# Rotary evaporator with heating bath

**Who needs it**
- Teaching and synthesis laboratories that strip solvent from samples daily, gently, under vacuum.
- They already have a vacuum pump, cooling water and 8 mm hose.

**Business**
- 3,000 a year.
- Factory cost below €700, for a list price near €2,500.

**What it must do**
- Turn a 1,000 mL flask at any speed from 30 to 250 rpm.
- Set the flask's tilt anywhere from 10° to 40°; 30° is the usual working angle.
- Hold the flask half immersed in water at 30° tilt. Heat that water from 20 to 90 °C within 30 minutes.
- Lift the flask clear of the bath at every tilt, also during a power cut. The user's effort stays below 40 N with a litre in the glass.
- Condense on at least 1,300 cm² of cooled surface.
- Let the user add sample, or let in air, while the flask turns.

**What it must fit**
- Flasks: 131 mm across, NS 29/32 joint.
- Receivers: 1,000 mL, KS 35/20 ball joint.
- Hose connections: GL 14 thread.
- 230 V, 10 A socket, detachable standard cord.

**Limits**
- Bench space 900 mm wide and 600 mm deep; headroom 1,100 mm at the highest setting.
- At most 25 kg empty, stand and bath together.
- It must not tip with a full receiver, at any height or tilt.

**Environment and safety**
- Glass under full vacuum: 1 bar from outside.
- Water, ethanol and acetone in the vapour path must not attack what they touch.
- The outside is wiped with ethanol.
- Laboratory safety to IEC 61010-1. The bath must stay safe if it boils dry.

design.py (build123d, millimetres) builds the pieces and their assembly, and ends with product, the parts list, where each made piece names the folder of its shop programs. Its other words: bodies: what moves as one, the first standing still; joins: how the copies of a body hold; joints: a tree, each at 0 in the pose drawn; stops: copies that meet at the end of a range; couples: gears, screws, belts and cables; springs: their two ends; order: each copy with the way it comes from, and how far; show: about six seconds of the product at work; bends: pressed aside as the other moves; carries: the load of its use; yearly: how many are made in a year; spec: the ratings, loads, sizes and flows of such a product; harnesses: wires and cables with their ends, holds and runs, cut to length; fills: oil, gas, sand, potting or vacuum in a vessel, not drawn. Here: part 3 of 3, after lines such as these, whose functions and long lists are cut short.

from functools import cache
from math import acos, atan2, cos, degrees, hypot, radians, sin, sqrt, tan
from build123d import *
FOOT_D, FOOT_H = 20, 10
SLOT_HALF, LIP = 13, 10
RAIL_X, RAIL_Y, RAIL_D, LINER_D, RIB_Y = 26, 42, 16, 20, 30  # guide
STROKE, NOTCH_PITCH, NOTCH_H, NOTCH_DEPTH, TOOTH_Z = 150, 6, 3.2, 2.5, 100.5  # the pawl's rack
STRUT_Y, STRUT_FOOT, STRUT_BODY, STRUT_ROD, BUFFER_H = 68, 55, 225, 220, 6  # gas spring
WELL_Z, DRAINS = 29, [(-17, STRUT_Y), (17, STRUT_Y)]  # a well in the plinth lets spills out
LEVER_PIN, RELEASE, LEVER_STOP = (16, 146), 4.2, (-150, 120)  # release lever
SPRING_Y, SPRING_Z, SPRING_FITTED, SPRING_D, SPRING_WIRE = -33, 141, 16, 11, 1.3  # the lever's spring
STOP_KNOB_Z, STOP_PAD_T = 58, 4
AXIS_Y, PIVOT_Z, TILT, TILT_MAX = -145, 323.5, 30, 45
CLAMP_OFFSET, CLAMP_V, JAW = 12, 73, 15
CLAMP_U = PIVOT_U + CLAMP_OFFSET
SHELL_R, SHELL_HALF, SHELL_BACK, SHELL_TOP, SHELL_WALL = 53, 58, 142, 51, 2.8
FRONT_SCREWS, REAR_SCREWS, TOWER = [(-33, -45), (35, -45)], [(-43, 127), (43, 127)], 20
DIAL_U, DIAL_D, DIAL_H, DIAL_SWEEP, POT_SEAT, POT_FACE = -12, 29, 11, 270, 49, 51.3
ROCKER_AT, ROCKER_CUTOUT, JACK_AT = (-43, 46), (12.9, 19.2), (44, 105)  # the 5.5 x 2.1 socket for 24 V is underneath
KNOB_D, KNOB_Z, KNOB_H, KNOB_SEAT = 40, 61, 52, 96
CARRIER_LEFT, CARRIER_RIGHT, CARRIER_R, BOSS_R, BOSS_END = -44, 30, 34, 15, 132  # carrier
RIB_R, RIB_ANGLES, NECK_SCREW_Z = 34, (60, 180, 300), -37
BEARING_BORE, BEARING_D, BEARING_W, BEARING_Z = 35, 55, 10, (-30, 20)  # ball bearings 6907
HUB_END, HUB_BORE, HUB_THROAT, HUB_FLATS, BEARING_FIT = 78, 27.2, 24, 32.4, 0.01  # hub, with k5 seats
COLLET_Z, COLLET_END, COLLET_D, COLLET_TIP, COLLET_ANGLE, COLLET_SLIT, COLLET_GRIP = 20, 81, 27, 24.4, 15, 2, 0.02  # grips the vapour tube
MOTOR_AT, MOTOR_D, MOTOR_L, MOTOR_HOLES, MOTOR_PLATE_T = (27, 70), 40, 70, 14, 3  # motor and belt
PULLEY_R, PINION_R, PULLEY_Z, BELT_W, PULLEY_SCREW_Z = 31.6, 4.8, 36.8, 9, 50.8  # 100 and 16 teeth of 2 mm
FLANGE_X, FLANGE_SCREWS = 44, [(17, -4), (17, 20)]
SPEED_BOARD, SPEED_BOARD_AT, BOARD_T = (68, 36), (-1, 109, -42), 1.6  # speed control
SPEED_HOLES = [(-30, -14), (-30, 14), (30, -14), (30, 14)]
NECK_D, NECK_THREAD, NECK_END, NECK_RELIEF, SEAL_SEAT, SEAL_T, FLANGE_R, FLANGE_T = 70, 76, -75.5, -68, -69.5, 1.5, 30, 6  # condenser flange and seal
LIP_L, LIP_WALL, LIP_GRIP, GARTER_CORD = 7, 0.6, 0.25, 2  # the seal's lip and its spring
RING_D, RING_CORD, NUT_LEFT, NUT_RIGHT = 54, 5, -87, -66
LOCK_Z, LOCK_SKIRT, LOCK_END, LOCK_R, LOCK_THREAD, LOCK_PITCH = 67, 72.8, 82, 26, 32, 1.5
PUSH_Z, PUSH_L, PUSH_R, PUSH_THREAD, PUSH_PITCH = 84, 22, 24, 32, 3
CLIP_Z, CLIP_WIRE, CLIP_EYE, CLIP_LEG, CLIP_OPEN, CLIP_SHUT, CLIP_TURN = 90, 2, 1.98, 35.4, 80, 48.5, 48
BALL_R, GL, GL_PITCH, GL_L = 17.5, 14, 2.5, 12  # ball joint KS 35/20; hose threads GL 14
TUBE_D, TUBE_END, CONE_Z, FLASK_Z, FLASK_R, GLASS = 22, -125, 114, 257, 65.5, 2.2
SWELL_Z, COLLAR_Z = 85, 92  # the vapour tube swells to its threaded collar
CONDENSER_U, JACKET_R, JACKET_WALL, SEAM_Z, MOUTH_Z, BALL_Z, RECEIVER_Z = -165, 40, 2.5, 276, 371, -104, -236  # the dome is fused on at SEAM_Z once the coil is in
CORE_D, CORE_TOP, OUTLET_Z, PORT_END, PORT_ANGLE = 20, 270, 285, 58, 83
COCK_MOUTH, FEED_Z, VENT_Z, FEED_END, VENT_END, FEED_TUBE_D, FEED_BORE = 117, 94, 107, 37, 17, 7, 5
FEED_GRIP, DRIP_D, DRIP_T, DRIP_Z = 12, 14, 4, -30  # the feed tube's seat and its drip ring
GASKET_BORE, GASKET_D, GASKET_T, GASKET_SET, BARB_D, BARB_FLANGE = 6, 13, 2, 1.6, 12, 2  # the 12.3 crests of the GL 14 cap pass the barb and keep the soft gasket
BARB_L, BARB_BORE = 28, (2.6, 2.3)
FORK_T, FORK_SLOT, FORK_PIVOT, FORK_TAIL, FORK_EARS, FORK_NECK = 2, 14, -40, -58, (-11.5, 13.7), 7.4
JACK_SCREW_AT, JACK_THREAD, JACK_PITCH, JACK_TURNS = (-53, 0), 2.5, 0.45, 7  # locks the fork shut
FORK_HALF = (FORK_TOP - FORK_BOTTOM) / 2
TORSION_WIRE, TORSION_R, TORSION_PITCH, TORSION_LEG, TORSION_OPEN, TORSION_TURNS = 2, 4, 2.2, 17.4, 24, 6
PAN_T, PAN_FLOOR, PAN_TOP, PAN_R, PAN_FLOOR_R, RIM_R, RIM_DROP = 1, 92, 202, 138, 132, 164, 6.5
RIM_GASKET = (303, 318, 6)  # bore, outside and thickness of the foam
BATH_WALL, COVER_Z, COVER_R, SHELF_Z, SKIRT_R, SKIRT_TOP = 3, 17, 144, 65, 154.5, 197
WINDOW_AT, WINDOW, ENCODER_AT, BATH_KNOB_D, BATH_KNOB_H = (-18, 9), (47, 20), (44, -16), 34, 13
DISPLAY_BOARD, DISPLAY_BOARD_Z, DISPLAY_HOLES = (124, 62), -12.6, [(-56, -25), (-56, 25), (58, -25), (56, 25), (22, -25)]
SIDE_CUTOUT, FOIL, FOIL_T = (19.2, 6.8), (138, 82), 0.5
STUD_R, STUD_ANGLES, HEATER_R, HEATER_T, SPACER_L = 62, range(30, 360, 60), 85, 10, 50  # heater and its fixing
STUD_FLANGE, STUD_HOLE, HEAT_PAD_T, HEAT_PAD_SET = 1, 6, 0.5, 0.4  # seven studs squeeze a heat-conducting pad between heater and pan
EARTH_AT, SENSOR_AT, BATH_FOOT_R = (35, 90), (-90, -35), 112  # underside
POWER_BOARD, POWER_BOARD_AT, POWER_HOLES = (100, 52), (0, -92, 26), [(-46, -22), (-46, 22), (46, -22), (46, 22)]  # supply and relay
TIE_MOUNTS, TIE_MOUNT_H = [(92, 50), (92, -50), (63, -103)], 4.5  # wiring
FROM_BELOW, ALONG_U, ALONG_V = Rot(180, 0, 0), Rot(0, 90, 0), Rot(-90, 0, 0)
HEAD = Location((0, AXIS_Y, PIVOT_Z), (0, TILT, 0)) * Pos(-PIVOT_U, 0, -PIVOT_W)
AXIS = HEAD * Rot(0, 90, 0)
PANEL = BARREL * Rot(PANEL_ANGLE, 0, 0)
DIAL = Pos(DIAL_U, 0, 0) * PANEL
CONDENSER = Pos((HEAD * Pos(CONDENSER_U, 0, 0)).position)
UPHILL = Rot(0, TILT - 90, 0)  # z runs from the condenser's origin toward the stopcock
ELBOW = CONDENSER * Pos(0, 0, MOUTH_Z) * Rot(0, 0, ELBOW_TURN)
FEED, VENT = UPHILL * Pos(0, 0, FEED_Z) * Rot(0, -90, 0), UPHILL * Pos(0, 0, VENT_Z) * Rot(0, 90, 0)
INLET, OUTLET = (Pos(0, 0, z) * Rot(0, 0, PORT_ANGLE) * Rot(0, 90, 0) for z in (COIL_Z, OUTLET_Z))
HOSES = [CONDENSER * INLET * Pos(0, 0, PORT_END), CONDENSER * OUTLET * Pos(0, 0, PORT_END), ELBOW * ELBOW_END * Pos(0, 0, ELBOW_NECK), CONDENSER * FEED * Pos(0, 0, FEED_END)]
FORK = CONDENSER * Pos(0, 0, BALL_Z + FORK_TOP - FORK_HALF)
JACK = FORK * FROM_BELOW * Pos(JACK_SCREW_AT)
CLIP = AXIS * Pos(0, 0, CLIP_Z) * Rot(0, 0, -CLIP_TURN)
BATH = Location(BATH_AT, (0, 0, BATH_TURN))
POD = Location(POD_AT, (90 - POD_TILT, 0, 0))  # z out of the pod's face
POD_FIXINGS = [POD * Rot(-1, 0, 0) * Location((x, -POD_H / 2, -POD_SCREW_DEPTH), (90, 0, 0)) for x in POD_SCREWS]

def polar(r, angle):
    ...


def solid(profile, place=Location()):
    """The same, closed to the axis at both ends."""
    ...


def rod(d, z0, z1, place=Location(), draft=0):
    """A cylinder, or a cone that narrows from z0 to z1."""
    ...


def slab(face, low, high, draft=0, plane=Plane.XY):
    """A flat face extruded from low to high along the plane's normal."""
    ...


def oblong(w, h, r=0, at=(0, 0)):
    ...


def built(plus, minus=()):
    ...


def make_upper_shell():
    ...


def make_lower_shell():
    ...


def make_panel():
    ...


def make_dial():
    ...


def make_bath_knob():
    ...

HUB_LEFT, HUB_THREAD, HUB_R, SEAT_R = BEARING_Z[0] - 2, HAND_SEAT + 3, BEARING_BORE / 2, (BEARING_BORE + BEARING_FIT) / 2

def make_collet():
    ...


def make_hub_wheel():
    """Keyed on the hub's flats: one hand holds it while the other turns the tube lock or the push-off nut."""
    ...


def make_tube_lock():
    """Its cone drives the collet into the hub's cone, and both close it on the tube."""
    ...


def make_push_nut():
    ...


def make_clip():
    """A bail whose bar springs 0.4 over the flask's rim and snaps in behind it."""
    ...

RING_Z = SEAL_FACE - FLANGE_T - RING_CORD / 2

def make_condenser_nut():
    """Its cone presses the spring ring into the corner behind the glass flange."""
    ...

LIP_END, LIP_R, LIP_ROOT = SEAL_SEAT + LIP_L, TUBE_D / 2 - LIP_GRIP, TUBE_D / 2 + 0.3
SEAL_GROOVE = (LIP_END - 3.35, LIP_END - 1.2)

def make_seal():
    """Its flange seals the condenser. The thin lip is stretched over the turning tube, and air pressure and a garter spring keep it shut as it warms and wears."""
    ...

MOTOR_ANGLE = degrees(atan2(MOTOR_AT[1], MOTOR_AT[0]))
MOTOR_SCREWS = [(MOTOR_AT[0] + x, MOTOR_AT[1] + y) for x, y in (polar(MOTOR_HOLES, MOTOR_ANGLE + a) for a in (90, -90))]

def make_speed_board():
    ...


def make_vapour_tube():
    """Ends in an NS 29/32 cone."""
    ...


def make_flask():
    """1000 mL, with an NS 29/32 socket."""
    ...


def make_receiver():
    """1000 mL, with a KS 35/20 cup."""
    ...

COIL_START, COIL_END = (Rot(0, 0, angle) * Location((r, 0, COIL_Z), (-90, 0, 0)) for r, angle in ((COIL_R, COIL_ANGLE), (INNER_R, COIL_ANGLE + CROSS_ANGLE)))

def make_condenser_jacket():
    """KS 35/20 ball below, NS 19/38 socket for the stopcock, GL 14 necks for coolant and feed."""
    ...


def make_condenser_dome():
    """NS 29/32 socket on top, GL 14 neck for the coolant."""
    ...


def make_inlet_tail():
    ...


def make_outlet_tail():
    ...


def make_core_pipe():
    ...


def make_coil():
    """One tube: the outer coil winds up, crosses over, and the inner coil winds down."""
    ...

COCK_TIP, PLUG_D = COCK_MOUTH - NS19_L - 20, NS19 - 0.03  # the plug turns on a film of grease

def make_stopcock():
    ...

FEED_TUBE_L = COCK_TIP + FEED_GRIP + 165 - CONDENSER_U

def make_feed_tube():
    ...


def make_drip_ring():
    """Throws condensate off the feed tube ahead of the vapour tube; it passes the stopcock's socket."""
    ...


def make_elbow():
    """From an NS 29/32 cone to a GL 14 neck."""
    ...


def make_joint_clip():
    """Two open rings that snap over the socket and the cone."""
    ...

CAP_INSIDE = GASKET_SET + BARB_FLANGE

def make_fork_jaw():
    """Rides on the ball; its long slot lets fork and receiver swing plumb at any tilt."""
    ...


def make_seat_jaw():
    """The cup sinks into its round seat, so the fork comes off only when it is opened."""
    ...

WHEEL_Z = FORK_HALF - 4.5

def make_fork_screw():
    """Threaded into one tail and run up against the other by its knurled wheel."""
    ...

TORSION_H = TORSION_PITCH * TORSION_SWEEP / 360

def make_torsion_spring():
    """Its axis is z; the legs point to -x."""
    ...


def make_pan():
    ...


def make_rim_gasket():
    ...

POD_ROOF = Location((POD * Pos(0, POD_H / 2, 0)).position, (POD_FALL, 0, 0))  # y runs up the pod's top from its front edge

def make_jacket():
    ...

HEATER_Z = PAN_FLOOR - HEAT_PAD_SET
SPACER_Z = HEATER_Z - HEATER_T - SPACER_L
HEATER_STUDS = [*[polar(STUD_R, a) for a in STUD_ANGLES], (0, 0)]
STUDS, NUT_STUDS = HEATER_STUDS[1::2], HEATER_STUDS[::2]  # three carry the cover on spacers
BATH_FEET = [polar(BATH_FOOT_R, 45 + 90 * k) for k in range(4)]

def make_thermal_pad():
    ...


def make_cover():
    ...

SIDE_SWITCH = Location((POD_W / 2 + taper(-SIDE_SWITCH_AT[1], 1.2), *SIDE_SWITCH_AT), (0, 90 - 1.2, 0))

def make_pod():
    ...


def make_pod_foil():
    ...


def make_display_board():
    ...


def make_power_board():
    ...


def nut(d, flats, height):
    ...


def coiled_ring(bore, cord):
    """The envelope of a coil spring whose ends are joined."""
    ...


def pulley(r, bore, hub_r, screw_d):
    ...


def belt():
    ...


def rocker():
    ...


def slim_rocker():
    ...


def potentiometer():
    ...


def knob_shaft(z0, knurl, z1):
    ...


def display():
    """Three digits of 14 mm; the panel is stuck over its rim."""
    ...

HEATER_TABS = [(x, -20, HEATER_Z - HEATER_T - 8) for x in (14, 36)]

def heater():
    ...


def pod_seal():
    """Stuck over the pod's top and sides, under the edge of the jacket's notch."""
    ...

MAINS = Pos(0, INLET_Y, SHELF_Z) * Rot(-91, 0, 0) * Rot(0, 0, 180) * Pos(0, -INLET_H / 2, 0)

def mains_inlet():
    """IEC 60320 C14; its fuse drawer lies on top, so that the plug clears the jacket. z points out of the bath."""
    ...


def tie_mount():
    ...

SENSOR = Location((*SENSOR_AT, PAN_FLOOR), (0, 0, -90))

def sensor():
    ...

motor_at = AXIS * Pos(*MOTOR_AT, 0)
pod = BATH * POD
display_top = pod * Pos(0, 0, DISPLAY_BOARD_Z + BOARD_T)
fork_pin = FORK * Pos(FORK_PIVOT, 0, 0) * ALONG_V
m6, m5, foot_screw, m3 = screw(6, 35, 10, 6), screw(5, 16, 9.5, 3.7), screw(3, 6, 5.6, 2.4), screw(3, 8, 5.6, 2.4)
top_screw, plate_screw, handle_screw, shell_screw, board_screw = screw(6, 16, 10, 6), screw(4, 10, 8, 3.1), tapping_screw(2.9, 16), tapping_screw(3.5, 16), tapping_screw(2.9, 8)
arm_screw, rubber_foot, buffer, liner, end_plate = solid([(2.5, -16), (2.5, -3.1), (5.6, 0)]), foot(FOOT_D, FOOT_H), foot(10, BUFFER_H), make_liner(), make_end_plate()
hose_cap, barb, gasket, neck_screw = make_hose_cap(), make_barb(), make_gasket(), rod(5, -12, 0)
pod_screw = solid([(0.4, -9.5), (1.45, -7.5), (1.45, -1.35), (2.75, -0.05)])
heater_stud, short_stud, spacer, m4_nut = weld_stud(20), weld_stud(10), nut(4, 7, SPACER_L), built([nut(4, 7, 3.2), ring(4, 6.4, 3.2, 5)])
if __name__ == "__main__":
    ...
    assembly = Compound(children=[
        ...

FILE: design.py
        motor_at * Pos(0, 0, CARRIER_RIGHT) * rod(5, -20, 23),  # Motor shaft-1
        *[AXIS * Pos(*p, CARRIER_RIGHT + MOTOR_PLATE_T) * m3 for p in MOTOR_SCREWS],  # Motor screw
        AXIS * pulley(PULLEY_R, BEARING_BORE, 24, 4),  # Hub pulley-1
        AXIS * Pos(HUB_R + 6, 0, PULLEY_SCREW_Z) * ALONG_U * rod(4, -6, 0),  # Hub pulley screw-1
        motor_at * pulley(PINION_R, 5, 7, 3),  # Motor pulley-1
        motor_at * Pos(6.5, 0, PULLEY_SCREW_Z) * ALONG_U * rod(3, -4, 0),  # Motor pulley screw-1
        AXIS * Pos(0, 0, PULLEY_Z + 1.2) * belt(),  # Belt-1
        HEAD * make_lower_shell(),  # Lower shell-1
        HEAD * make_upper_shell(),  # Upper shell-1
        *[HEAD * Pos(*p, -FLANGE_X - 2.5) * FROM_BELOW * foot_screw for p in FLANGE_SCREWS],  # Foot screw
        *[HEAD * Pos(*p, z - 2.8) * FROM_BELOW * shell_screw for places, z in ((FRONT_SCREWS, 0), (REAR_SCREWS, TOWER)) for p in places],  # Shell screw
        HEAD * Pos(SPEED_BOARD_AT) * make_speed_board(),  # Speed board-1
        *[HEAD * Pos(SPEED_BOARD_AT) * Pos(*p, BOARD_T) * board_screw for p in SPEED_HOLES],  # Board screw
        HEAD * Pos(*JACK_AT, -SHELL_TOP) * FROM_BELOW * built([solid([(3.25, -13), (3.25, -8), (4, -8), (4, 0), (5, 0), (5, 2)])], [rod(5.6, -7, 2)]),  # Supply socket-1
        HEAD * Pos(*JACK_AT, SHELL_WALL - SHELL_TOP) * nut(8, 11, 2),  # Socket nut-1
        HEAD * Pos(*ROCKER_AT, SHELL_TOP) * Rot(0, 0, 90) * rocker(),  # Drive switch-1
        HEAD * PANEL * make_panel(),  # Drive panel-1
        HEAD * DIAL * Pos(0, 0, POT_SEAT) * potentiometer(),  # Potentiometer-1
        HEAD * DIAL * Pos(0, 0, POT_FACE) * nut(7, 10, 2),  # Potentiometer nut-1
        HEAD * DIAL * Pos(0, 0, POT_SEAT) * Rot(0, 0, 36) * knob_shaft(-2, 6.7, 13.2),  # Potentiometer shaft-1
        HEAD * DIAL * Pos(0, 0, POT_SEAT + 4.2) * Rot(0, 0, 36) * make_dial(),  # Speed dial-1
        AXIS * make_hub_wheel(),  # Hub wheel-1
        AXIS * make_collet(),  # Tube collet-1
        AXIS * make_tube_lock(),  # Tube lock-1
        AXIS * make_vapour_tube(),  # Vapour tube-1
        AXIS * Rot(0, 0, -CLIP_TURN) * make_push_nut(),  # Push-off nut-1
        CLIP * Rot(90 + CLIP_OPEN, 0, 0) * make_clip(),  # Flask clip-1
        AXIS * make_flask(),  # Evaporating flask-1
        AXIS * make_seal(),  # Lip seal-1
        AXIS * Pos(0, 0, sum(SEAL_GROOVE) / 2) * coiled_ring(2 * (LIP_R + LIP_WALL), GARTER_CORD),  # Seal spring-1
        AXIS * Pos(0, 0, RING_Z) * coiled_ring(RING_D, RING_CORD),  # Condenser ring-1
        AXIS * make_condenser_nut(),  # Condenser nut-1
        CONDENSER * make_condenser_jacket(),  # Condenser jacket-1
        CONDENSER * make_coil(),  # Cooling coil-1
        CONDENSER * make_core_pipe(),  # Core pipe-1
        CONDENSER * INLET * make_inlet_tail(),  # Inlet tail-1
        CONDENSER * make_outlet_tail(),  # Outlet tail-1
        CONDENSER * make_condenser_dome(),  # Condenser dome-1
        CONDENSER * UPHILL * make_stopcock(),  # Stopcock-1
        CONDENSER * UPHILL * Pos(0, 0, COCK_TIP + FEED_GRIP - FEED_TUBE_L) * make_feed_tube(),  # Feed tube-1
        CONDENSER * UPHILL * Pos(0, 0, DRIP_Z) * make_drip_ring(),  # Drip ring-1
        ELBOW * make_elbow(),  # Vacuum elbow-1
        CONDENSER * Pos(0, 0, MOUTH_Z) * make_joint_clip(),  # Joint clip-1
        *[place * Pos(0, 0, (GASKET_SET - GASKET_T) / 2) * gasket for place in HOSES],  # Hose gasket
        *[place * Pos(0, 0, GASKET_SET) * barb for place in HOSES],  # Hose barb
        *[place * hose_cap for place in HOSES],  # Hose cap
        CONDENSER * Pos(0, 0, BALL_Z) * make_receiver(),  # Receiving flask-1
        FORK * make_fork_jaw(),  # Fork jaw-1
        FORK * FROM_BELOW * make_seat_jaw(),  # Seat jaw-1
        fork_pin * Pos(0, 0, FORK_EARS[1]) * solid([(3.5, -2 * FORK_EARS[1] - 1.6), (3.5, -2 * FORK_EARS[1]), (2, -2 * FORK_EARS[1]), (2, 0), (3.5, 0), (3.5, 1.6)]),  # Fork rivet-1
        fork_pin * make_torsion_spring(),  # Fork spring-1
        JACK * make_fork_screw(),  # Fork screw-1
        BATH * make_cover(),  # Bath cover-1
        *[BATH * Pos(*p, FOOT_H) * rubber_foot for p in BATH_FEET],  # Foot
        BATH * make_jacket(),  # Bath jacket-1
        BATH * pod_seal(),  # Pod seal-1
        BATH * Pos(0, 0, PAN_TOP - PAN_T - RIM_GASKET[2]) * make_rim_gasket(),  # Rim gasket-1
        BATH * make_pan(),  # Pan-1
        *[BATH * Pos(*p, PAN_FLOOR) * heater_stud for p in HEATER_STUDS],  # Heater stud
        BATH * Pos(*EARTH_AT, PAN_FLOOR) * short_stud,  # Earth stud-1
        BATH * Pos(*SENSOR_AT, PAN_FLOOR) * short_stud,  # Sensor stud-1
        BATH * Pos(0, 0, (PAN_FLOOR + HEATER_Z - HEAT_PAD_T) / 2) * make_thermal_pad(),  # Thermal pad-1
        BATH * Pos(0, 0, HEATER_Z) * heater(),  # Heater-1
        *[BATH * Pos(*p, HEATER_Z - HEATER_T) * FROM_BELOW * nut(4, 7, 3.2) for p in NUT_STUDS],  # Heater nut
        *[BATH * Pos(*p, SPACER_Z) * spacer for p in STUDS],  # Spacer
        BATH * SENSOR * sensor(),  # Temperature sensor-1
        *[BATH * Pos(*p, PAN_FLOOR - STUD_FLANGE - 1) * FROM_BELOW * m4_nut for p in (EARTH_AT, SENSOR_AT)],  # Stud nut
        *[BATH * Pos(*p, SPACER_Z - BATH_WALL) * FROM_BELOW * plate_screw for p in STUDS],  # Cover screw
        BATH * MAINS * mains_inlet(),  # Mains inlet-1
        *[BATH * Pos(*p, COVER_Z + BATH_WALL) * tie_mount() for p in TIE_MOUNTS],  # Tie mount
        BATH * Pos(POWER_BOARD_AT) * make_power_board(),  # Power board-1
        *[BATH * Pos(POWER_BOARD_AT) * Pos(*p, BOARD_T) * board_screw for p in POWER_HOLES],  # Board screw
        pod * make_pod(),  # Control pod-1
        *[BATH * place * pod_screw for place in POD_FIXINGS],  # Pod screw
        pod * Pos(0, 0, -FOIL_T) * make_pod_foil(),  # Bath panel-1
        pod * Pos(0, 0, DISPLAY_BOARD_Z) * make_display_board(),  # Display board-1
        *[pod * Pos(*p, DISPLAY_BOARD_Z) * FROM_BELOW * board_screw for p in DISPLAY_HOLES],  # Board screw
        display_top * Pos(WINDOW_AT) * display(),  # Display-1
        display_top * Pos(ENCODER_AT) * built([slab(oblong(12, 12), 0, 6), rod(7, 6, 12)], [rod(6, 4, 12)]),  # Encoder-1
        display_top * Pos(ENCODER_AT) * knob_shaft(4, 14.5, 23),  # Encoder shaft-1
        pod * Pos(*ENCODER_AT, 1) * make_bath_knob(),  # Bath knob-1
        pod * SIDE_SWITCH * slim_rocker(),  # Bath switch-1
    ])


# ================================================================ Product
def at(frame, *p):
    return [round(c, 3) for c in (frame * Pos(*p)).position]


def way(frame, *p):
    return [round(c, 5) for c in (frame * Pos(*p)).position - frame.position]


def copies(name, first, last=None):
    return [f"{name}-{k}" for k in (range(first, last + 1) if last else range(1, first + 1))]


def ones(names):
    return [name if name[-1].isdigit() else name + "-1" for name in names.split(", ")]


def put(names, come=None, travel=30, **more):
    step = {"put": ones(names) if isinstance(names, str) else names, **more}
    return {**step, "from": list(come), "travel": travel} if come else step


def group(name, come, travel, *steps, **more):
    return [{"group": name, "steps": list(steps)}, put(["@" + name], come, travel, **more)]


def back(v):
    return [-c for c in v]


def thread(male, d, pitch, start, end):
    return {"male": male, "d": d, "pitch": pitch, "from": list(start), "to": list(end)}


def on_z(male, d, pitch, z0, z1, frame=Location()):
    return thread(male, d, pitch, at(frame, 0, 0, z0), at(frame, 0, 0, z1))


def made(material, finish, **more):
    return {"material": material, "finish": finish, **more}


X, Y, Z = [1, 0, 0], [0, 1, 0], [0, 0, 1]
U, W, DIAL_OUT, POD_OUT = way(HEAD, 1, 0, 0), way(HEAD, 0, 0, 1), way(HEAD * DIAL, 0, 0, 1), way(BATH * POD, 0, 0, 1)
BORO, GREY, BLUE, WHITE, BLACK, RED = "borosilicate glass 3.3", "#5d5f63 plastic", "#5b82cc plastic", "#e4e6ea plastic", "#1b1b1d plastic", "#d81a1e plastic"
GL_NECKS = {"Condenser jacket": [CONDENSER.inverse() * HOSES[k] for k in (0, 3)], "Condenser dome": [CONDENSER.inverse() * HOSES[1]], "Vacuum elbow": [ELBOW.inverse() * HOSES[2]]}
MADE = {
    "Base": made("cast iron", "#5d5f63 paint"),
    "Column": made("aluminium 6063-T6", "#dcdee2 paint"),
    "Guide": made("aluminium 6063-T6", "black anodised"),
    "Top plate": made("mild steel S235", "zinc steel"),
    "Column cap": made("ABS", GREY),
    "Carriage": made("aluminium 6063-T6", "black anodised"),
    "Liner": made("acetal (POM)", BLACK),
    "End plate": made("mild steel S235", "zinc steel"),
    "Handle arm": made("steel C45", "blackened steel"),
    "Release lever": made("mild steel S235", "blackened steel"),
    "Lever spring": made("spring steel", "steel"),
    "Right handle shell": made("PA6-GF30", GREY),
    "Left handle shell": made("PA6-GF30", GREY),
    "Stop block": made("aluminium 6063-T6", "black anodised"),
    "Stop pad": made("mild steel S235", "blackened steel"),
    "Tilt shaft": made("stainless steel 303", "stainless steel"),
    "Carrier": made("aluminium A356", "aluminium"),
    "Clamp knob": made("PA6-GF30", GREY),
    "Clamp sleeve": made("mild steel S235", "blackened steel"),
    "Hub": made("stainless steel 303", "stainless steel", threads=[on_z(True, LOCK_THREAD, LOCK_PITCH, HUB_THREAD, HUB_END)]),
    "Neck": made("aluminium 6061-T6", "black anodised", threads=[on_z(True, NECK_THREAD, 2, NECK_END, NECK_RELIEF)]),
    "Motor plate": made("mild steel S235", "zinc steel"),
    "Lower shell": made("PBT-GF30", BLUE),
    "Upper shell": made("PBT-GF30", BLUE),
    "Speed board": made("FR4", "green plastic"),
    "Drive panel": made("PC", "#6a6a6a plastic"),
    "Speed dial": made("ABS", GREY),
    "Hub wheel": made("acetal (POM)", BLACK),
    "Tube collet": made("acetal (POM)", BLACK),
    "Tube lock": made("acetal (POM)", BLACK, threads=[on_z(False, LOCK_THREAD, LOCK_PITCH, LOCK_Z, LOCK_END - 3)]),
    "Vapour tube": made(BORO, "clear", threads=[on_z(True, PUSH_THREAD, PUSH_PITCH, COLLAR_Z + 1, CONE_Z - 5)]),
    "Push-off nut": made("acetal (POM)", BLACK, threads=[on_z(False, PUSH_THREAD, PUSH_PITCH, PUSH_Z, PUSH_Z + PUSH_L)]),
    "Flask clip": made("stainless spring steel 301", "stainless steel", flexible=True),
    "Evaporating flask": made(BORO, "clear"),
    "Lip seal": made("PTFE", "white plastic", flexible=True),
    "Condenser nut": made("PPS-GF40", BLACK, threads=[on_z(False, NECK_THREAD, 2, NUT_RIGHT, -82)]),
    "Condenser jacket": made(BORO, "clear"),
    "Cooling coil": made(BORO, "clear"),
    "Core pipe": made(BORO, "clear"),
    "Inlet tail": made(BORO, "clear"),
    "Outlet tail": made(BORO, "clear"),
    "Condenser dome": made(BORO, "clear"),
    "Stopcock": made(BORO, "clear"),
    "Feed tube": made("FEP", "clear", flexible=True),
    "Drip ring": made("PTFE", "white plastic"),
    "Vacuum elbow": made(BORO, "clear"),
    "Joint clip": made("acetal (POM)", RED),
    "Hose gasket": made("silicone", "white rubber"),
    "Hose barb": made("PP", "#dcdcdc plastic"),
    "Hose cap": made("PBT-GF30", RED, threads=[on_z(False, GL, GL_PITCH, GL_PITCH - GL_L, CAP_INSIDE)]),
    "Receiving flask": made(BORO, "clear"),
    "Fork jaw": made("stainless steel 304", "stainless steel"),
    "Seat jaw": made("stainless steel 304", "stainless steel", threads=[on_z(False, JACK_THREAD, JACK_PITCH, FORK_HALF, FORK_HALF + FORK_T, Pos(JACK_SCREW_AT))]),
    "Fork screw": made("stainless steel 303", "stainless steel", threads=[on_z(True, JACK_THREAD, JACK_PITCH, WHEEL_Z + 1.2, FORK_HALF + FORK_T)]),
    "Fork spring": made("stainless spring steel 301", "stainless steel"),
    "Bath cover": made("PBT-GF30 V0", WHITE),
    "Bath jacket": made("PP V0", WHITE),
    "Rim gasket": made("foam", "grey rubber"),  # closed-cell EPDM
    "Pan": made("stainless steel 304", "stainless steel"),
    "Thermal pad": made("silicone", "grey rubber"),  # ceramic-filled, 3 W/mK
    "Power board": made("FR4", "green plastic"),
    "Control pod": made("PC-ABS V0", BLUE),
    "Bath panel": made("PC", "#6682c2 plastic"),
    "Display board": made("FR4", "green plastic"),
    "Bath knob": made("ABS", GREY),
}
for name, entry in MADE.items():
    entry["folder"] = name.lower().replace(" ", "_").replace("-", "_")
    if name in GL_NECKS:
        entry["threads"] = [on_z(True, GL, GL_PITCH, 0, -GL_L, neck) for neck in GL_NECKS[name]]

STRUT, MOTOR = "gas spring 50 N, 6/15, stroke 200", "brushless DC motor 24 V 40 W, 4000 rpm, with driver and speed output"
BEARING, POT, ENCODER = "ball bearing 6907-2RS, 35 x 55 x 10", "potentiometer 16 mm, 10k linear, knurled shaft", "rotary encoder EC11 with push switch, knurled shaft"
STANDARD = {"Foot": "FOOT 20x10", "Stand screw": "ISO4762 M6x35", "Top screw": "ISO4762 M6x16", "End plate screw": "ISO7045 M5x16", "Buffer": "FOOT 10x6", "Gas spring nut": "ISO4035 M6",
            "Arm screw": "ISO10642 M5x16", "Handle screw": "TAPPING 2.9x16", "Shaft screw": "ISO4762 M6x35", "Clamp screw": "ISO4017 M8x100", "Neck screw": "ISO4026 M5x12",
            "Plate screw": "ISO7045 M4x10", "Cover screw": "ISO7045 M4x10", "Motor screw": "ISO7045 M3x8", "Hub pulley screw": "ISO4026 M4x6", "Motor pulley screw": "ISO4026 M3x4", "Foot screw": "ISO7045 M3x6",
            "Shell screw": "TAPPING 3.5x16", "Board screw": "TAPPING 2.9x8", "Supply socket": "JACK 5.5x2.1", "Drive switch": "SWITCH rocker",
            "Fork rivet": "RIVET 4x27.4", "Stud nut": "ISO10511 M4", "Heater nut": "ISO4032 M4"}


def unit(name, material, finish, **more):
    return {"bought": name, **made(material, finish, **more)}


BOUGHT = {
    **{name: {"bought": size} for name, size in STANDARD.items()},
    "Gas spring rod": unit(STRUT, "steel", "chrome", threads=[on_z(True, 6, 1, 0, -10)]),
    "Gas spring cylinder": unit(STRUT, "steel", "black paint", grams=110, threads=[on_z(True, 6, 1, 0, 9)]),
    "Gas spring foot": unit("hexagon spacer M6x55, stud 10", "steel", "zinc steel", threads=[on_z(True, 6, 1, 0, -10), on_z(False, 6, 1, STRUT_FOOT, STRUT_FOOT - 12)]),
    "Lever pin": unit("coiled spring pin ISO 8750, 6 x 24", "spring steel", "blackened steel"),
    "Cap grommet": unit("grommet, bore 7.5, for hole 11 in plate 4", "rubber EPDM", "black rubber"),
    "Stop knob": unit("star knob 25, stud M6x18", "PA6", BLACK, threads=[on_z(True, 6, 1, 0, -18)]),
    "Bearing outer ring": unit(BEARING, "steel", "steel", grams=50),
    "Bearing inner ring": unit(BEARING, "steel", "steel", grams=25),
    "Bearing wave washer": unit("wave spring washer 48 x 54.5 x 0.5, free height 3.5, 90 N at 1.5", "spring steel", "steel", grams=2),
    "Seal spring": unit("garter spring, coil 2, wire 0.3, free bore 20, 3 N", "stainless spring steel 301", "stainless steel", grams=1),
    "Condenser ring": unit("coiled spring ring, coil 5, wire 0.8, free bore 52", "stainless spring steel 301", "stainless steel", grams=11),
    "Motor": unit(MOTOR, "steel", "zinc steel", grams=260, threads=[on_z(False, 3, 0.5, 0, -6, Pos(polar(MOTOR_HOLES, MOTOR_ANGLE + a))) for a in (90, -90)]),
    "Motor shaft": unit(MOTOR, "steel", "steel"),
    "Hub pulley": unit("timing pulley 2M, 100 teeth, bore 35", "aluminium", "aluminium", threads=[on_z(False, 4, 0.7, HUB_R, 24, Pos(0, 0, PULLEY_SCREW_Z) * ALONG_U)]),
    "Motor pulley": unit("timing pulley 2M, 16 teeth, bore 5", "aluminium", "aluminium", threads=[on_z(False, 3, 0.5, 2.5, 7, Pos(0, 0, PULLEY_SCREW_Z) * ALONG_U)]),
    "Belt": unit("timing belt 2M, 9 wide, 276 long", "rubber", "black rubber"),
    "Socket nut": unit("panel nut M8x1", "steel", "zinc steel", threads=[on_z(False, 8, 1, 0, 2)]),
    "Potentiometer": unit(POT, "steel", "zinc steel", grams=7, threads=[on_z(True, 7, 0.75, 0, 6.5)]),
    "Potentiometer shaft": unit(POT, "aluminium", "aluminium"),
    "Potentiometer nut": unit("panel nut M7x0.75", "steel", "zinc steel", threads=[on_z(False, 7, 0.75, 0, 2)]),
    "Pod screw": unit("countersunk tapping screw 2.9x9.5", "steel", "zinc steel", threads=[on_z(True, 2.9, -1.1, -1.4, -9.5)]),
    "Heater stud": unit("weld stud M4x20", "stainless steel 304", "stainless steel", threads=[on_z(True, 4, 0.7, -1, -20)]),
    **dict.fromkeys(("Earth stud", "Sensor stud"), unit("weld stud M4x10", "stainless steel 304", "stainless steel", threads=[on_z(True, 4, 0.7, -1, -10)])),
    "Heater": unit("heating plate 230 V 1300 W with thermostat and thermal fuse", "aluminium", "aluminium", grams=620),
    "Spacer": unit("hexagon spacer M4x50", "stainless steel 304", "stainless steel", threads=[on_z(False, 4, 0.7, 0, SPACER_L)]),
    "Temperature sensor": unit("NTC 10k in a ring lug", "copper", "tin"),
    "Mains inlet": unit("mains inlet C14 with fuse T8A, 250 V", "PA6-GF30 V0", BLACK, grams=20),
    "Pod seal": unit("self-adhesive closed-cell EPDM foam tape 9 x 3, 270 long", "foam", "#b9bcc4 rubber"),
    "Tie mount": unit("self-adhesive cable tie mount 19 x 19", "PA66", "white plastic"),
    "Display": unit("LED display, three digits of 14 mm, 5 V 0.2 W", "epoxy", BLACK, inside="white plastic", grams=6),
    "Encoder": unit(ENCODER, "steel", "zinc steel", grams=4),
    "Encoder shaft": unit(ENCODER, "aluminium", "aluminium"),
    "Bath switch": unit("slim rocker switch 250 V 10 A, snap-in", "PA6 V0", GREY, grams=4),
}

BODIES = {
    "stand": [],  # with the bath, which is an appliance of its own and only stands beside it
    "stop": ones("Stop block, Stop pad"),
    "stop knob": ones("Stop knob"),
    "carriage": ones("Carriage, Gas spring cylinder, Gas spring nut, Handle arm, Lever pin, Lever spring, Right handle shell, Left handle shell, Tilt shaft, Shaft screw")
    + copies("Liner", 2) + copies("End plate", 2) + copies("End plate screw", 4) + copies("Buffer", 2) + copies("Arm screw", 2) + copies("Handle screw", 3),
    "lever": ones("Release lever"),
    "head": ones("Carrier, Bearing wave washer, Neck, Motor plate, Motor, Belt, Lower shell, Upper shell, Speed board, Supply socket, Socket nut, Drive switch, Drive panel, Potentiometer, Potentiometer nut, Lip seal, Seal spring, "
                 "Condenser ring, Condenser nut, Condenser jacket, Cooling coil, Core pipe, Inlet tail, Outlet tail, Condenser dome, Vacuum elbow, Joint clip")
    + copies("Bearing outer ring", 2) + copies("Neck screw", 3) + copies("Plate screw", 3) + copies("Motor screw", 2) + copies("Foot screw", 2) + copies("Shell screw", 4) + copies("Board screw", 4)
    + copies("Hose gasket", 4) + copies("Hose barb", 4) + copies("Hose cap", 4),
    "clamp knob": ones("Clamp knob, Clamp sleeve, Clamp screw"),
    "dial": ones("Speed dial, Potentiometer shaft"),
    "motor": ones("Motor shaft, Motor pulley, Motor pulley screw"),
    "rotor": ones("Hub, Hub pulley, Hub pulley screw, Hub wheel, Tube collet") + copies("Bearing inner ring", 2),
    "vapour tube": ones("Vapour tube"),
    "tube lock": ones("Tube lock"),
    "push-off nut": ones("Push-off nut"),
    "clip": ones("Flask clip"),
    "flask": ones("Evaporating flask"),
    "stopcock": ones("Stopcock, Feed tube, Drip ring"),
    "fork": ones("Fork jaw-1, Fork rivet, Fork spring"),
    "lower jaw": ones("Seat jaw"),
    "fork screw": ones("Fork screw"),
    "receiver": ones("Receiving flask"),
    "bath knob": ones("Bath knob, Encoder shaft"),
}


def joint(name, kind, on, moves, place, axis, span=None, **more):
    return {"name": name, "type": kind, "on": on, "moves": moves, "at": list(place), "axis": list(axis), **({"range": span} if span else {}), **more}


RAISED = {"release": RELEASE, "lift": STROKE}
UNLOCKED = {"fork screw": 360 * JACK_TURNS}
FORK_OFF = {**UNLOCKED, "jaw": 10, "fork": 80}
JOINTS = [
    joint("lift", "slide", "stand", "carriage", (0, RAIL_Y, PIVOT_Z), Z, [0, STROKE], after={"release": RELEASE}, holds_by=ones("Release lever, Guide")),
    joint("release", "hinge", "carriage", "lever", (0, *LEVER_PIN), back(X), [0, RELEASE]),
    joint("end stop", "slide", "stand", "stop", (0, LIP, STOP_KNOB_Z), Z, [0, STROKE], after={**RAISED, "stop knob": 180}, holds_by=ones("Stop block, Column")),
    joint("stop knob", "screw", "stop", "stop knob", (0, 0, STOP_KNOB_Z), back(Y), [0, 360 * 15], pitch=1, comes_out=True),
    # The receiver swings on its ball joint with the fork on; hanging plumb, it stays 18 clear of the handle at the level stop.
    joint("tilt", "hinge", "carriage", "head", (0, AXIS_Y, PIVOT_Z), Y, [-TILT, TILT_MAX - TILT], after={**RAISED, "clamp knob": 180, "receiver.turn": TILT}, holds_by=ones("Carrier, Tilt shaft")),
    joint("clamp knob", "screw", "head", "clamp knob", at(HEAD, CLAMP_U, CLAMP_V, 0), W, [0, 360 * 12], pitch=1.25, comes_out=True),
    joint("dial", "hinge", "head", "dial", at(HEAD * DIAL, 0, 0, POT_SEAT), back(DIAL_OUT), [-9, DIAL_SWEEP - 9], holds_by=ones("Potentiometer, Potentiometer shaft")),
    joint("motor", "hinge", "head", "motor", at(AXIS, *MOTOR_AT, CARRIER_RIGHT), U),
    joint("spin", "hinge", "head", "rotor", at(AXIS, 0, 0, 0), U),

    # A sixth of a turn frees the grip, and a whole turn lets the bead out of its groove.
    joint("tube lock", "screw", "rotor", "tube lock", at(AXIS, 0, 0, LOCK_Z), U, [0, 360], pitch=LOCK_PITCH),  # once the vapour tube is out it unscrews altogether
    joint("vapour tube", "slide", "rotor", "vapour tube", at(AXIS, 0, 0, COLLET_END), U, [0, 215], after={**RAISED, "tube lock": 360}, comes_out=True, holds_by=ones("Tube collet, Vapour tube")),
    joint("push-off", "screw", "vapour tube", "push-off nut", at(AXIS, 0, 0, PUSH_Z), U, [-180, 7560], after={**RAISED, "flask": 60}, pitch=PUSH_PITCH, comes_out=True),
    joint("clip", "hinge", "push-off nut", "clip", at(CLIP, 0, 0, 0), way(CLIP, -1, 0, 0), [-35, CLIP_SHUT], holds_by=ones("Flask clip, Push-off nut")),
    # The flask sticks on its cone; at work the clip is swung in and holds it as well
    joint("flask", "slide", "vapour tube", "flask", at(AXIS, 0, 0, CONE_Z), U, [0, 60], after=RAISED, loose=True, comes_out=True, holds_by=ones("Evaporating flask, Vapour tube")),
    joint("stopcock", "turn-slide", "head", "stopcock", at(CONDENSER * UPHILL, 0, 0, COCK_MOUTH), back(U), {"turn": [0, 360], "slide": [0, 450]}, comes_out=True, holds_by=ones("Stopcock, Condenser jacket")),
    # Only taking the receiver down needs the fork off.
    joint("receiver", "turn-slide", "head", "receiver", at(CONDENSER, 0, 0, BALL_Z), back(Z), {"turn": [TILT - TILT_MAX, TILT], "slide": [0, 180]}, about=Y,
          after={**RAISED, **FORK_OFF}, comes_out=True, holds_by=ones("Receiving flask, Seat jaw")),
    joint("fork", "slide", "receiver", "fork", at(FORK, 0, 0, 0), back(X), [0, 80], after={**UNLOCKED, "jaw": 10}, comes_out=True),
    joint("jaw", "hinge", "fork", "lower jaw", at(FORK, FORK_PIVOT, 0, 0), Y, [0, 10], after=UNLOCKED, holds_by=ones("Fork screw, Fork jaw-1")),
    joint("fork screw", "screw", "lower jaw", "fork screw", at(JACK, 0, 0, 0), back(Z), [0, 360 * JACK_TURNS], pitch=JACK_PITCH),
    joint("bath knob", "hinge", "stand", "bath knob", at(BATH * POD, *ENCODER_AT, 0), back(POD_OUT), holds_by=ones("Encoder, Encoder shaft")),
]

# The set screws and the gas spring go in with thread locker, which is no join here
JOINS = [
    *[[f"Foot-{k}", "Base-1" if k < 5 else "Bath cover-1", "glue"] for k in range(1, 9)],
    *[[name, "End plate-2", "glue"] for name in copies("Buffer", 2)],
    *[[name, "Bath cover-1", "glue"] for name in copies("Tie mount", 3)],
    *[[name, other, how] for name in copies("Cap grommet", 3) for other, how in (("Top plate-1", "snap"), ("Column cap-1", "press"))],
    *[[name, "Hub-1", "press"] for name in copies("Bearing inner ring", 2)],
    *[[name, "Pan-1", "weld"] for name in copies("Heater stud", 7) + ones("Earth stud, Sensor stud")],
    *[[*ones(pair), how] for how, pairs in {
        "press": ["Lever pin, Carriage", "Clamp screw, Clamp knob", "Speed dial, Potentiometer shaft", "Bath knob, Encoder shaft", "Feed tube, Stopcock", "Drip ring, Feed tube", "Hub wheel, Hub"],
        "glue": ["Drive panel, Upper shell", "Bath panel, Control pod", "Rim gasket, Pan", "Pod seal, Control pod"],
        "weld": ["Cooling coil, Core pipe", "Inlet tail, Cooling coil", "Outlet tail, Core pipe", "Inlet tail, Condenser jacket", "Cooling coil, Condenser jacket",
                 "Condenser dome, Condenser jacket", "Outlet tail, Condenser dome"],
        "solder": ["Display, Display board", "Encoder, Display board"],
        "snap": ["Drive switch, Upper shell", "Bath switch, Control pod", "Joint clip, Vacuum elbow", "Joint clip, Condenser dome"],
    }.items() for pair in pairs],
]

DOWN, POD_UNDER = back(Z), way(BATH * POD, 0, -1, 0)
ORDER = [
    put("Base"), put(copies("Foot", 4), DOWN), put("Guide", Z), put(copies("Stand screw", 2), DOWN, 50), put("Gas spring foot", Z),
    *group("carriage", Z, 400, put("Carriage"), put(copies("Liner", 2), Z, 240), put("End plate-1", DOWN), put(copies("End plate screw", 2), DOWN)),
    put("Gas spring rod, Gas spring cylinder", Z, 490), put("End plate-2", Z, 170), put(copies("End plate screw", 3, 4), Z), put("Gas spring nut", Z), put(copies("Buffer", 2), Z),
    put("Release lever", back(Y), 50), put("Lever pin", X), put("Stop block", back(Y)), put("Handle arm", back(Y), 50), put(copies("Arm screw", 2), X),
    put("Lever spring", X),  # squeezed to pass over its pegs
    put("Left handle shell", back(X)), put("Right handle shell", X), put(copies("Handle screw", 3), X),
    put("Tilt shaft", back(Y)), put("Shaft screw", Z, 40),
    put("Column", Z, 480), put(copies("Stand screw", 3, 6), DOWN, 50), put("Stop pad", back(Y)), put("Stop knob", back(Y)),
    put("Top plate", Z), put(copies("Cap grommet", 3), Z), put(copies("Top screw", 6), Z), put("Column cap", Z),
    *group("head", back(Y), 100, put("Carrier"),
           *group("hub", U, 80, put("Hub"), put("Bearing inner ring-1, Bearing outer ring-1", back(U)), put("Bearing inner ring-2, Bearing outer ring-2", U, 60)),
           put("Bearing wave washer", back(U)), put("Neck", back(U)), *[put(f"Neck screw-{k + 1}", way(AXIS, *polar(1, a), 0)) for k, a in enumerate(RIB_ANGLES)],
           put("Motor plate", U, 70), put(copies("Plate screw", 3), U), put("Motor, Motor shaft", back(U)), put(copies("Motor screw", 2), U),
           put("Hub pulley", U, 45), put("Motor pulley", U), put("Hub pulley screw, Motor pulley screw", back(W)), put("Belt", in_place="wound"),  # a closed belt, laid on while the motor is slack
           *group("lower shell", back(W), 80, put("Lower shell"), put("Supply socket", back(W)), put("Socket nut", W), put("Speed board", W, 70), put(copies("Board screw", 4), W)),
           put(copies("Foot screw", 2), back(W)),
           *group("upper shell", W, 60, put("Upper shell"), put("Drive switch", W), put("Potentiometer, Potentiometer shaft", back(DIAL_OUT), 20), put("Drive panel", DIAL_OUT),
                  put("Potentiometer nut", DIAL_OUT), put("Speed dial", DIAL_OUT)),
           put(copies("Shell screw", 4), back(W), 90)),
    put("Clamp sleeve", W, 40), *group("knob", W, 110, put("Clamp knob"), put("Clamp screw", W, 110)),
    put("Hub wheel", U), put("Tube collet", U, 75), put("Tube lock", U),
    *group("vapour tube", U, 215, put("Vapour tube"), put("Push-off nut", U, 70), put("Flask clip", way(CLIP * Rot(90 + CLIP_OPEN, 0, 0), 0, 1, 0))),
    *group("seal", back(U), 65, put("Lip seal"), put("Seal spring", in_place="opened")),
    *group("condenser", back(U), 65, put("Condenser jacket"), *group("coil", Z, 280, put("Cooling coil"), put("Core pipe", DOWN, 280), put("Inlet tail", way(COIL_START, 0, 0, -1)), put("Outlet tail", Z)),
           put("Condenser dome", Z), put("Condenser nut", U), put("Condenser ring", in_place="opened")),  # it is stretched over the glass flange
    put("Vacuum elbow", Z, 40), put("Joint clip", X, 50),
    *[put(f"Hose {name}-{k + 1}", way(place, 0, 0, 1)) for k, place in enumerate(HOSES) for name in ("gasket", "barb", "cap")],
    put("Receiving flask", DOWN),
    *group("fork", back(X), 50, put("Fork jaw-1"), put("Fork spring", DOWN), *group("lower jaw", DOWN, 30, put("Seat jaw"), put("Fork screw", Z)), put("Fork rivet", Y)),
    *group("bath", back(Y), 300, put("Pan"), put(copies("Heater stud", 7) + ones("Earth stud, Sensor stud"), DOWN), put("Rim gasket", DOWN, 140),
           put("Thermal pad", DOWN), put("Heater", DOWN), put(copies("Heater nut", 4), DOWN), put(copies("Spacer", 3), DOWN),
           put("Temperature sensor", DOWN), put(copies("Stud nut", 2), DOWN), put("Bath jacket", DOWN, 170),
           *group("cover", DOWN, 110, put("Bath cover"), put(copies("Foot", 5, 8), DOWN), put("Mains inlet", way(BATH * MAINS, 0, 1, 0), 40), put(copies("Tie mount", 3), Z, 60),
                  put("Power board", Z, 50), put(copies("Board screw", 5, 8), Z),
                  *group("pod", POD_OUT, 70, put("Control pod"), put("Pod seal", way(BATH * POD_ROOF, 0, -1, 0), 90), put("Bath panel", POD_OUT),
                         *group("display", back(POD_OUT), 90, put("Display board"), put("Display", POD_OUT), put("Encoder, Encoder shaft", POD_OUT)),
                         put(copies("Board screw", 9, 13), back(POD_OUT)), put("Bath knob", POD_OUT), put("Bath switch", way(BATH * POD * SIDE_SWITCH, 0, 0, 1))),
                  put(copies("Pod screw", 2), POD_UNDER)),
           put(copies("Cover screw", 3), DOWN)),
    put("Evaporating flask", path=[[36 * c for c in U], [150 * c for c in W]]),
    *group("stopcock", back(U), 460, put("Stopcock"), put("Feed tube", U), put("Drip ring", U, 310)),
]


def terminal(on, by, frame, out, *pins):
    """An end whose wires leave a bought part at these points."""
    middle = sum(map(Vector, pins), Vector()) / len(pins)
    return {"on": on, "by": by, "at": at(frame, *middle), "out": way(frame, *out), "pins": {str(k): at(frame, *p) for k, p in enumerate(pins, 1)}}


def lead(name, after, board, ref, far, run, *wires, cover=None, holds={}, **plug):
    """A lead from a board's socket to one part; wires are (net, size and colour, amps) by pin."""
    return {"name": name, "after": after, "ends": {"plug": {"board": board, "ref": ref, **plug}, "far": far}, "holds": holds,
            "runs": [{"via": ["plug", *run, "far"], **({"cover": cover} if cover else {})}],
            "wires": [[net, f"plug.{k}", f"far.{k}", size, amps] for k, (net, size, amps) in enumerate(wires, 1)]}


SWITCH, INLET_TABS = HEAD * Pos(*ROCKER_AT, SHELL_TOP), ((-8, 0, -27), (8, 0, -27), (0, 7, -27))
HARNESSES = [
    lead("Supply lead", "Board screw-4", "Speed board-1", "J1", terminal("Supply socket-1", "solder", HEAD * Pos(*JACK_AT, 13 - SHELL_TOP), Z, (0, -2, 0), (0, 2, 0)), [50],
         ("VIN", "AWG22 red", 2), ("GND", "AWG22 black", 2)),
    lead("Motor lead", "Motor-1", "Speed board-1", "J3", terminal("Motor-1", "lead", AXIS * Pos(*MOTOR_AT, CARRIER_RIGHT - MOTOR_L), DOWN, *[(2 * k - 9, 0, 0) for k in range(4)]), [85],
         ("+24V", "AWG22 red", 1.7), ("GND", "AWG22 black", 1.7), ("PWM", "AWG26 blue", 0.01), ("FG", "AWG26 yellow", 0.01)),
    lead("Switch lead", "@lower shell", "Speed board-1", "J4", terminal("Drive switch-1", "solder", SWITCH, DOWN, (0, -3.5, -17), (0, 3.5, -17)), [150],
         ("FUSED", "AWG22 red", 2), ("+24V", "AWG22 orange", 2)),
    lead("Dial lead", "@lower shell", "Speed board-1", "J2", terminal("Potentiometer-1", "solder", HEAD * DIAL, Y, *[(x, 11.5, POT_SEAT - 4.75) for x in (-4, 0, 4)]), [115, "tape", 85],
         ("+5V", "AWG26 red", 0.01), ("SET", "AWG26 white", 0.01), ("GND", "AWG26 black", 0.01),
         holds={"tape": {"by": "tape", "on": "Upper shell-1", "at": at(HEAD, -22, 36, SHELL_TOP - SHELL_WALL - 1.2), "along": back(Y)}}),
    lead("Heater lead", "Bath jacket-1", "Power board-1", "J2", terminal("Heater-1", "spade 6.3", BATH, back(Y), *HEATER_TABS), [118],
         ("HEAT", "1 mm2 silicone brown", 5.7), ("N", "1 mm2 silicone blue", 5.7), cover="white sleeve", keyed="red housing"),
    lead("Sensor lead", "Bath jacket-1", "Power board-1", "J4", terminal("Temperature sensor-1", "lead", BATH * SENSOR, X, (16, -1, -2), (16, 1, -2)), [125],
         ("NTC", "AWG26 PTFE white", 0.01), ("GND", "AWG26 PTFE black", 0.01)),
    lead("Display lead", "@pod", "Power board-1", "J3", {"board": "Display board-1", "ref": "J1"}, [100],
         ("+5V", "AWG26 red", 0.1), ("GND", "AWG26 black", 0.1), ("CALL", "AWG26 yellow", 0.01), ("NTC", "AWG26 white", 0.01)),
    {"name": "Mains", "after": "@pod",
     "ends": {"inlet": terminal("Mains inlet-1", "spade 4.8", BATH * MAINS, DOWN, *INLET_TABS), "switch": terminal("Bath switch-1", "spade 4.8", BATH * POD * SIDE_SWITCH, DOWN, (0, -4, -20), (0, 4, -20)),
              "plug": {"board": "Power board-1", "ref": "J1"},
              "earth": {"on": "Earth stud-1", "by": "ring M4", "at": at(BATH, *EARTH_AT, PAN_FLOOR - STUD_FLANGE), "out": way(BATH, 1, 0, 0), "row": DOWN}},
     "holds": {f"tie{k}": {"tie": f"Tie mount-{k}", "at": at(BATH, *p, COVER_Z + BATH_WALL + TIE_MOUNT_H + 3.2), "along": way(BATH, 0, -1, 0)} for k, p in enumerate(TIE_MOUNTS, 1)},
     "runs": [["inlet", 135, "tie1", 100, "tie2", 66, "tie3", 115, "switch"], ["earth", 130, "tie1"], ["tie2", 95, "plug"]],
     "wires": [["LIVE", "inlet.1", "switch.1", "1 mm2 silicone brown", 5.7], ["L", "switch.2", "plug.1", "1 mm2 silicone brown", 5.7], ["N", "inlet.2", "plug.2", "1 mm2 silicone blue", 5.7],
               ["PE", "inlet.3", "earth.1", "1 mm2 silicone green-yellow"]]},
]


def act(name, moved, span, grip, place, by, curve, hold="Base-1"):
    return {"act": name, "joint": moved, "from": span[0], "to": span[1], "grip": grip, "at": list(place), "hold": hold, "by": by, "curve": curve, "source": "worked"}


ACTS = [
    act("squeeze release lever", "release", (0, RELEASE), "Release lever-1", (0, -135, 103), ["Lever spring-1"], [[0, 12], [RELEASE, 19]]),
    act("raise head", "lift", (0, STROKE), "Right handle shell-1", (8, -45, 133), ["Gas spring rod-1", ones("Liner-1, Guide"), ones("Liner-2, Guide")], [[0, 20], [3, 14], [STROKE, 24]]),
    act("loosen tilt clamp", "clamp knob", (0, 180), "Clamp knob-1", at(HEAD, CLAMP_U + KNOB_D / 2, CLAMP_V, KNOB_Z + 25), [ones("Clamp sleeve, Carrier")], [[0, 3000], [60, 1100], [120, 60], [180, 30]]),
    act("tilt head", "tilt", (0, TILT_MAX - TILT), "Condenser dome-1", at(CONDENSER, -JACKET_R, 0, OUTLET_Z), [ones("Carrier, Tilt shaft")], [[0, 4], [TILT_MAX - TILT, 3]]),
    act("ground joint", "flask", (0, 60), "Evaporating flask-1", at(AXIS, 0, -17, CONE_Z + 20), [ones("Evaporating flask, Vapour tube")], [[0, 15], [0.5, 2], [2, -1], [60, -1]], "Tube lock-1"),
    act("swing flask clip", "clip", (0, CLIP_SHUT), "Flask clip-1", at(CLIP * Rot(90 + CLIP_OPEN, 0, 0), 0, CLIP_LEG, 0), [ones("Flask clip, Push-off nut"), ones("Flask clip, Evaporating flask")],
        [[0, 0.5], [40, 0.5], [42, 7], [46, -3], [CLIP_SHUT, 0.5]], "Push-off nut-1"),
    act("set end stop", "stop knob", (0, 180), "Stop knob-1", (12.5, -16, STOP_KNOB_Z), [ones("Stop knob, Stop pad")], [[0, 600], [30, 40], [180, 15]]),
    act("knob detent", "bath knob", (0, 360), "Bath knob-1", at(BATH * POD, ENCODER_AT[0] + 16, ENCODER_AT[1], 8), ["detents in the encoder"], [[0, 12], [360, 12]], "Bath jacket-1"),
    act("set speed", "dial", (0, DIAL_SWEEP - 9), "Speed dial-1", at(HEAD * DIAL, 14, 0, POT_SEAT + 10), ["grease in the potentiometer"], [[0, 12], [DIAL_SWEEP - 9, 12]]),
    act("turn stopcock", "stopcock.turn", (0, 90), "Stopcock-1", at(CONDENSER * UPHILL, -15, 0, COCK_MOUTH + 17), [ones("Stopcock, Condenser jacket"), "grease"], [[0, 150], [5, 90], [90, 90]], "Condenser jacket-1"),
    act("spring clamp", "jaw", (0, 10), "Seat jaw-1", at(FORK, FORK_TAIL + 3, 0, -FORK_HALF - FORK_T), ["Fork spring-1"], [[0, 30], [10, 38]], "Fork jaw-1"),
    act("take receiver off", "receiver.slide", (0, 180), "Receiving flask-1", at(CONDENSER, 0, -22, BALL_Z - 50), ["grease"], [[0, 5], [1, -2], [180, -2]], "Condenser jacket-1"),
]
COOLANT_IN, COOLANT_OUT, PUMP, FEED_IN = (at(place, 0, 0, BARB_L - 2) for place in HOSES)
SPEC = {
    "mates": [["Vapour tube-1", "NS 29/32 cone"], ["Evaporating flask-1", "NS 29/32 socket"], ["Vacuum elbow-1", "NS 29/32 cone"], ["Condenser dome-1", "NS 29/32 socket"],
              ["Condenser jacket-1", "GL14 neck"], ["Hose cap-1", "GL14 cap"]],
    "wetted": ones("Evaporating flask, Vapour tube, Lip seal, Condenser jacket, Cooling coil, Core pipe, Inlet tail, Outlet tail, Condenser dome, Vacuum elbow, Stopcock, Feed tube, Drip ring, Receiving flask")
    + copies("Hose gasket", 3, 4) + copies("Hose barb", 3, 4),
    "meets": ["water", "ethanol", "acetone"], "range_c": [5, 99], "rpm": 300, "ip": 20, "hot": {"Heater-1": 125},
    "volts": 230, "watts": 1375,
    "work": [{"drive": "motor", "by": "motor", "out": "spin", "travel": 57.6, "newtons": 500, "rated": 95}],
    "loads": [{"in": "Cooling coil-1", "bar": 1}, {"joint": "release", "newtons": 60}],
    "flows": [{"of": "water", "bar": 1, "in": COOLANT_IN, "out": COOLANT_OUT, "bore": 4},
              {"of": "ethanol vapour", "bar": -1, "in": at(AXIS, 0, 0, FLASK_Z + 40), "out": PUMP, "bore": 4},
              {"of": "ethanol", "bar": -1, "in": FEED_IN, "out": at(AXIS, 0, 0, 160), "open": {"stopcock.turn": 0}, "shut": {"stopcock.turn": 90}, "bore": 2.5},
              {"of": "air", "bar": -1, "in": at(CONDENSER * VENT, 0, 0, VENT_END - 2), "out": at(AXIS, 0, 0, 160), "open": {"stopcock.turn": 180}, "shut": {"stopcock.turn": 90}, "bore": 2.5}],
    "acts": ACTS,
}
TORSION_TIP = (FORK_PIVOT - 14.4, -TORSION_H / 2, FORK_HALF - TORSION_WIRE / 2)
product = {
    "name": "Rotary evaporator with heating bath",
    "yearly": 3000,
    "pieces": {**MADE, **BOUGHT},
    "bodies": BODIES,
    "joins": JOINS,
    "joints": JOINTS,
    "stops": [{"joint": name, "at": value, "between": ones(pair)} for name, value, pair in (
        ("lift", 0, "Carriage, Stop block"), ("lift", STROKE, "Buffer, Top plate"), ("release", 0, "Release lever, Guide"), ("release", RELEASE, "Release lever, Handle arm"),
        ("fork screw", 0, "Fork screw, Fork jaw-1"), ("end stop", 0, "Stop block, Base"), ("end stop", STROKE, "Stop block, Carriage"), ("tilt", -TILT, "Clamp screw, Tilt shaft"), ("tilt", TILT_MAX - TILT, "Clamp screw, Tilt shaft"))],
    "bends": [ones("Lip seal, Vapour tube"), ones("Flask clip, Evaporating flask")],
    "couples": [{"follows": "spin", "drive": "motor", "between": ones("Hub pulley, Motor pulley"), "belt": "Belt-1"}],
    "springs": [{"copy": "Gas spring rod-1", "from": ["stand", [0, STRUT_Y, WELL_Z + STRUT_FOOT]], "to": ["carriage", [0, STRUT_Y, WELL_Z + STRUT_FOOT + STRUT_ROD]]},
                {"copy": "Lever spring-1", "from": ["lever", [0, SPRING_Y, SPRING_Z]], "to": ["carriage", [0, SPRING_Y, SPRING_Z + SPRING_FITTED]]},
                {"copy": "Fork spring-1", "from": ["fork", at(FORK, *TORSION_TIP)], "to": ["lower jaw", at(FORK * FROM_BELOW, *TORSION_TIP)]}],
    "carries": [{"on": ["Vapour tube-1"], "newtons": 10}, {"on": ["Receiving flask-1"], "newtons": 13}],
    "fills": [{"in": "Pan-1", "of": "water", "litres": 4}],
    "spec": SPEC,
    "harnesses": HARNESSES,
    "order": ORDER,
    "show": [{"move": {"release": RELEASE}, "seconds": 0.3}, {"move": {"lift": 120}, "seconds": 1.2}, {"move": {"lift": 0}, "seconds": 1.2}, {"move": {"release": 0, "clip": CLIP_SHUT, "stopcock.turn": 90}, "seconds": 0.5},
             {"move": {"dial": 150, "bath knob": 180}, "light": True, "seconds": 0.7}, {"move": {"motor": 6750}, "seconds": 2.6, "steady": True}],
}
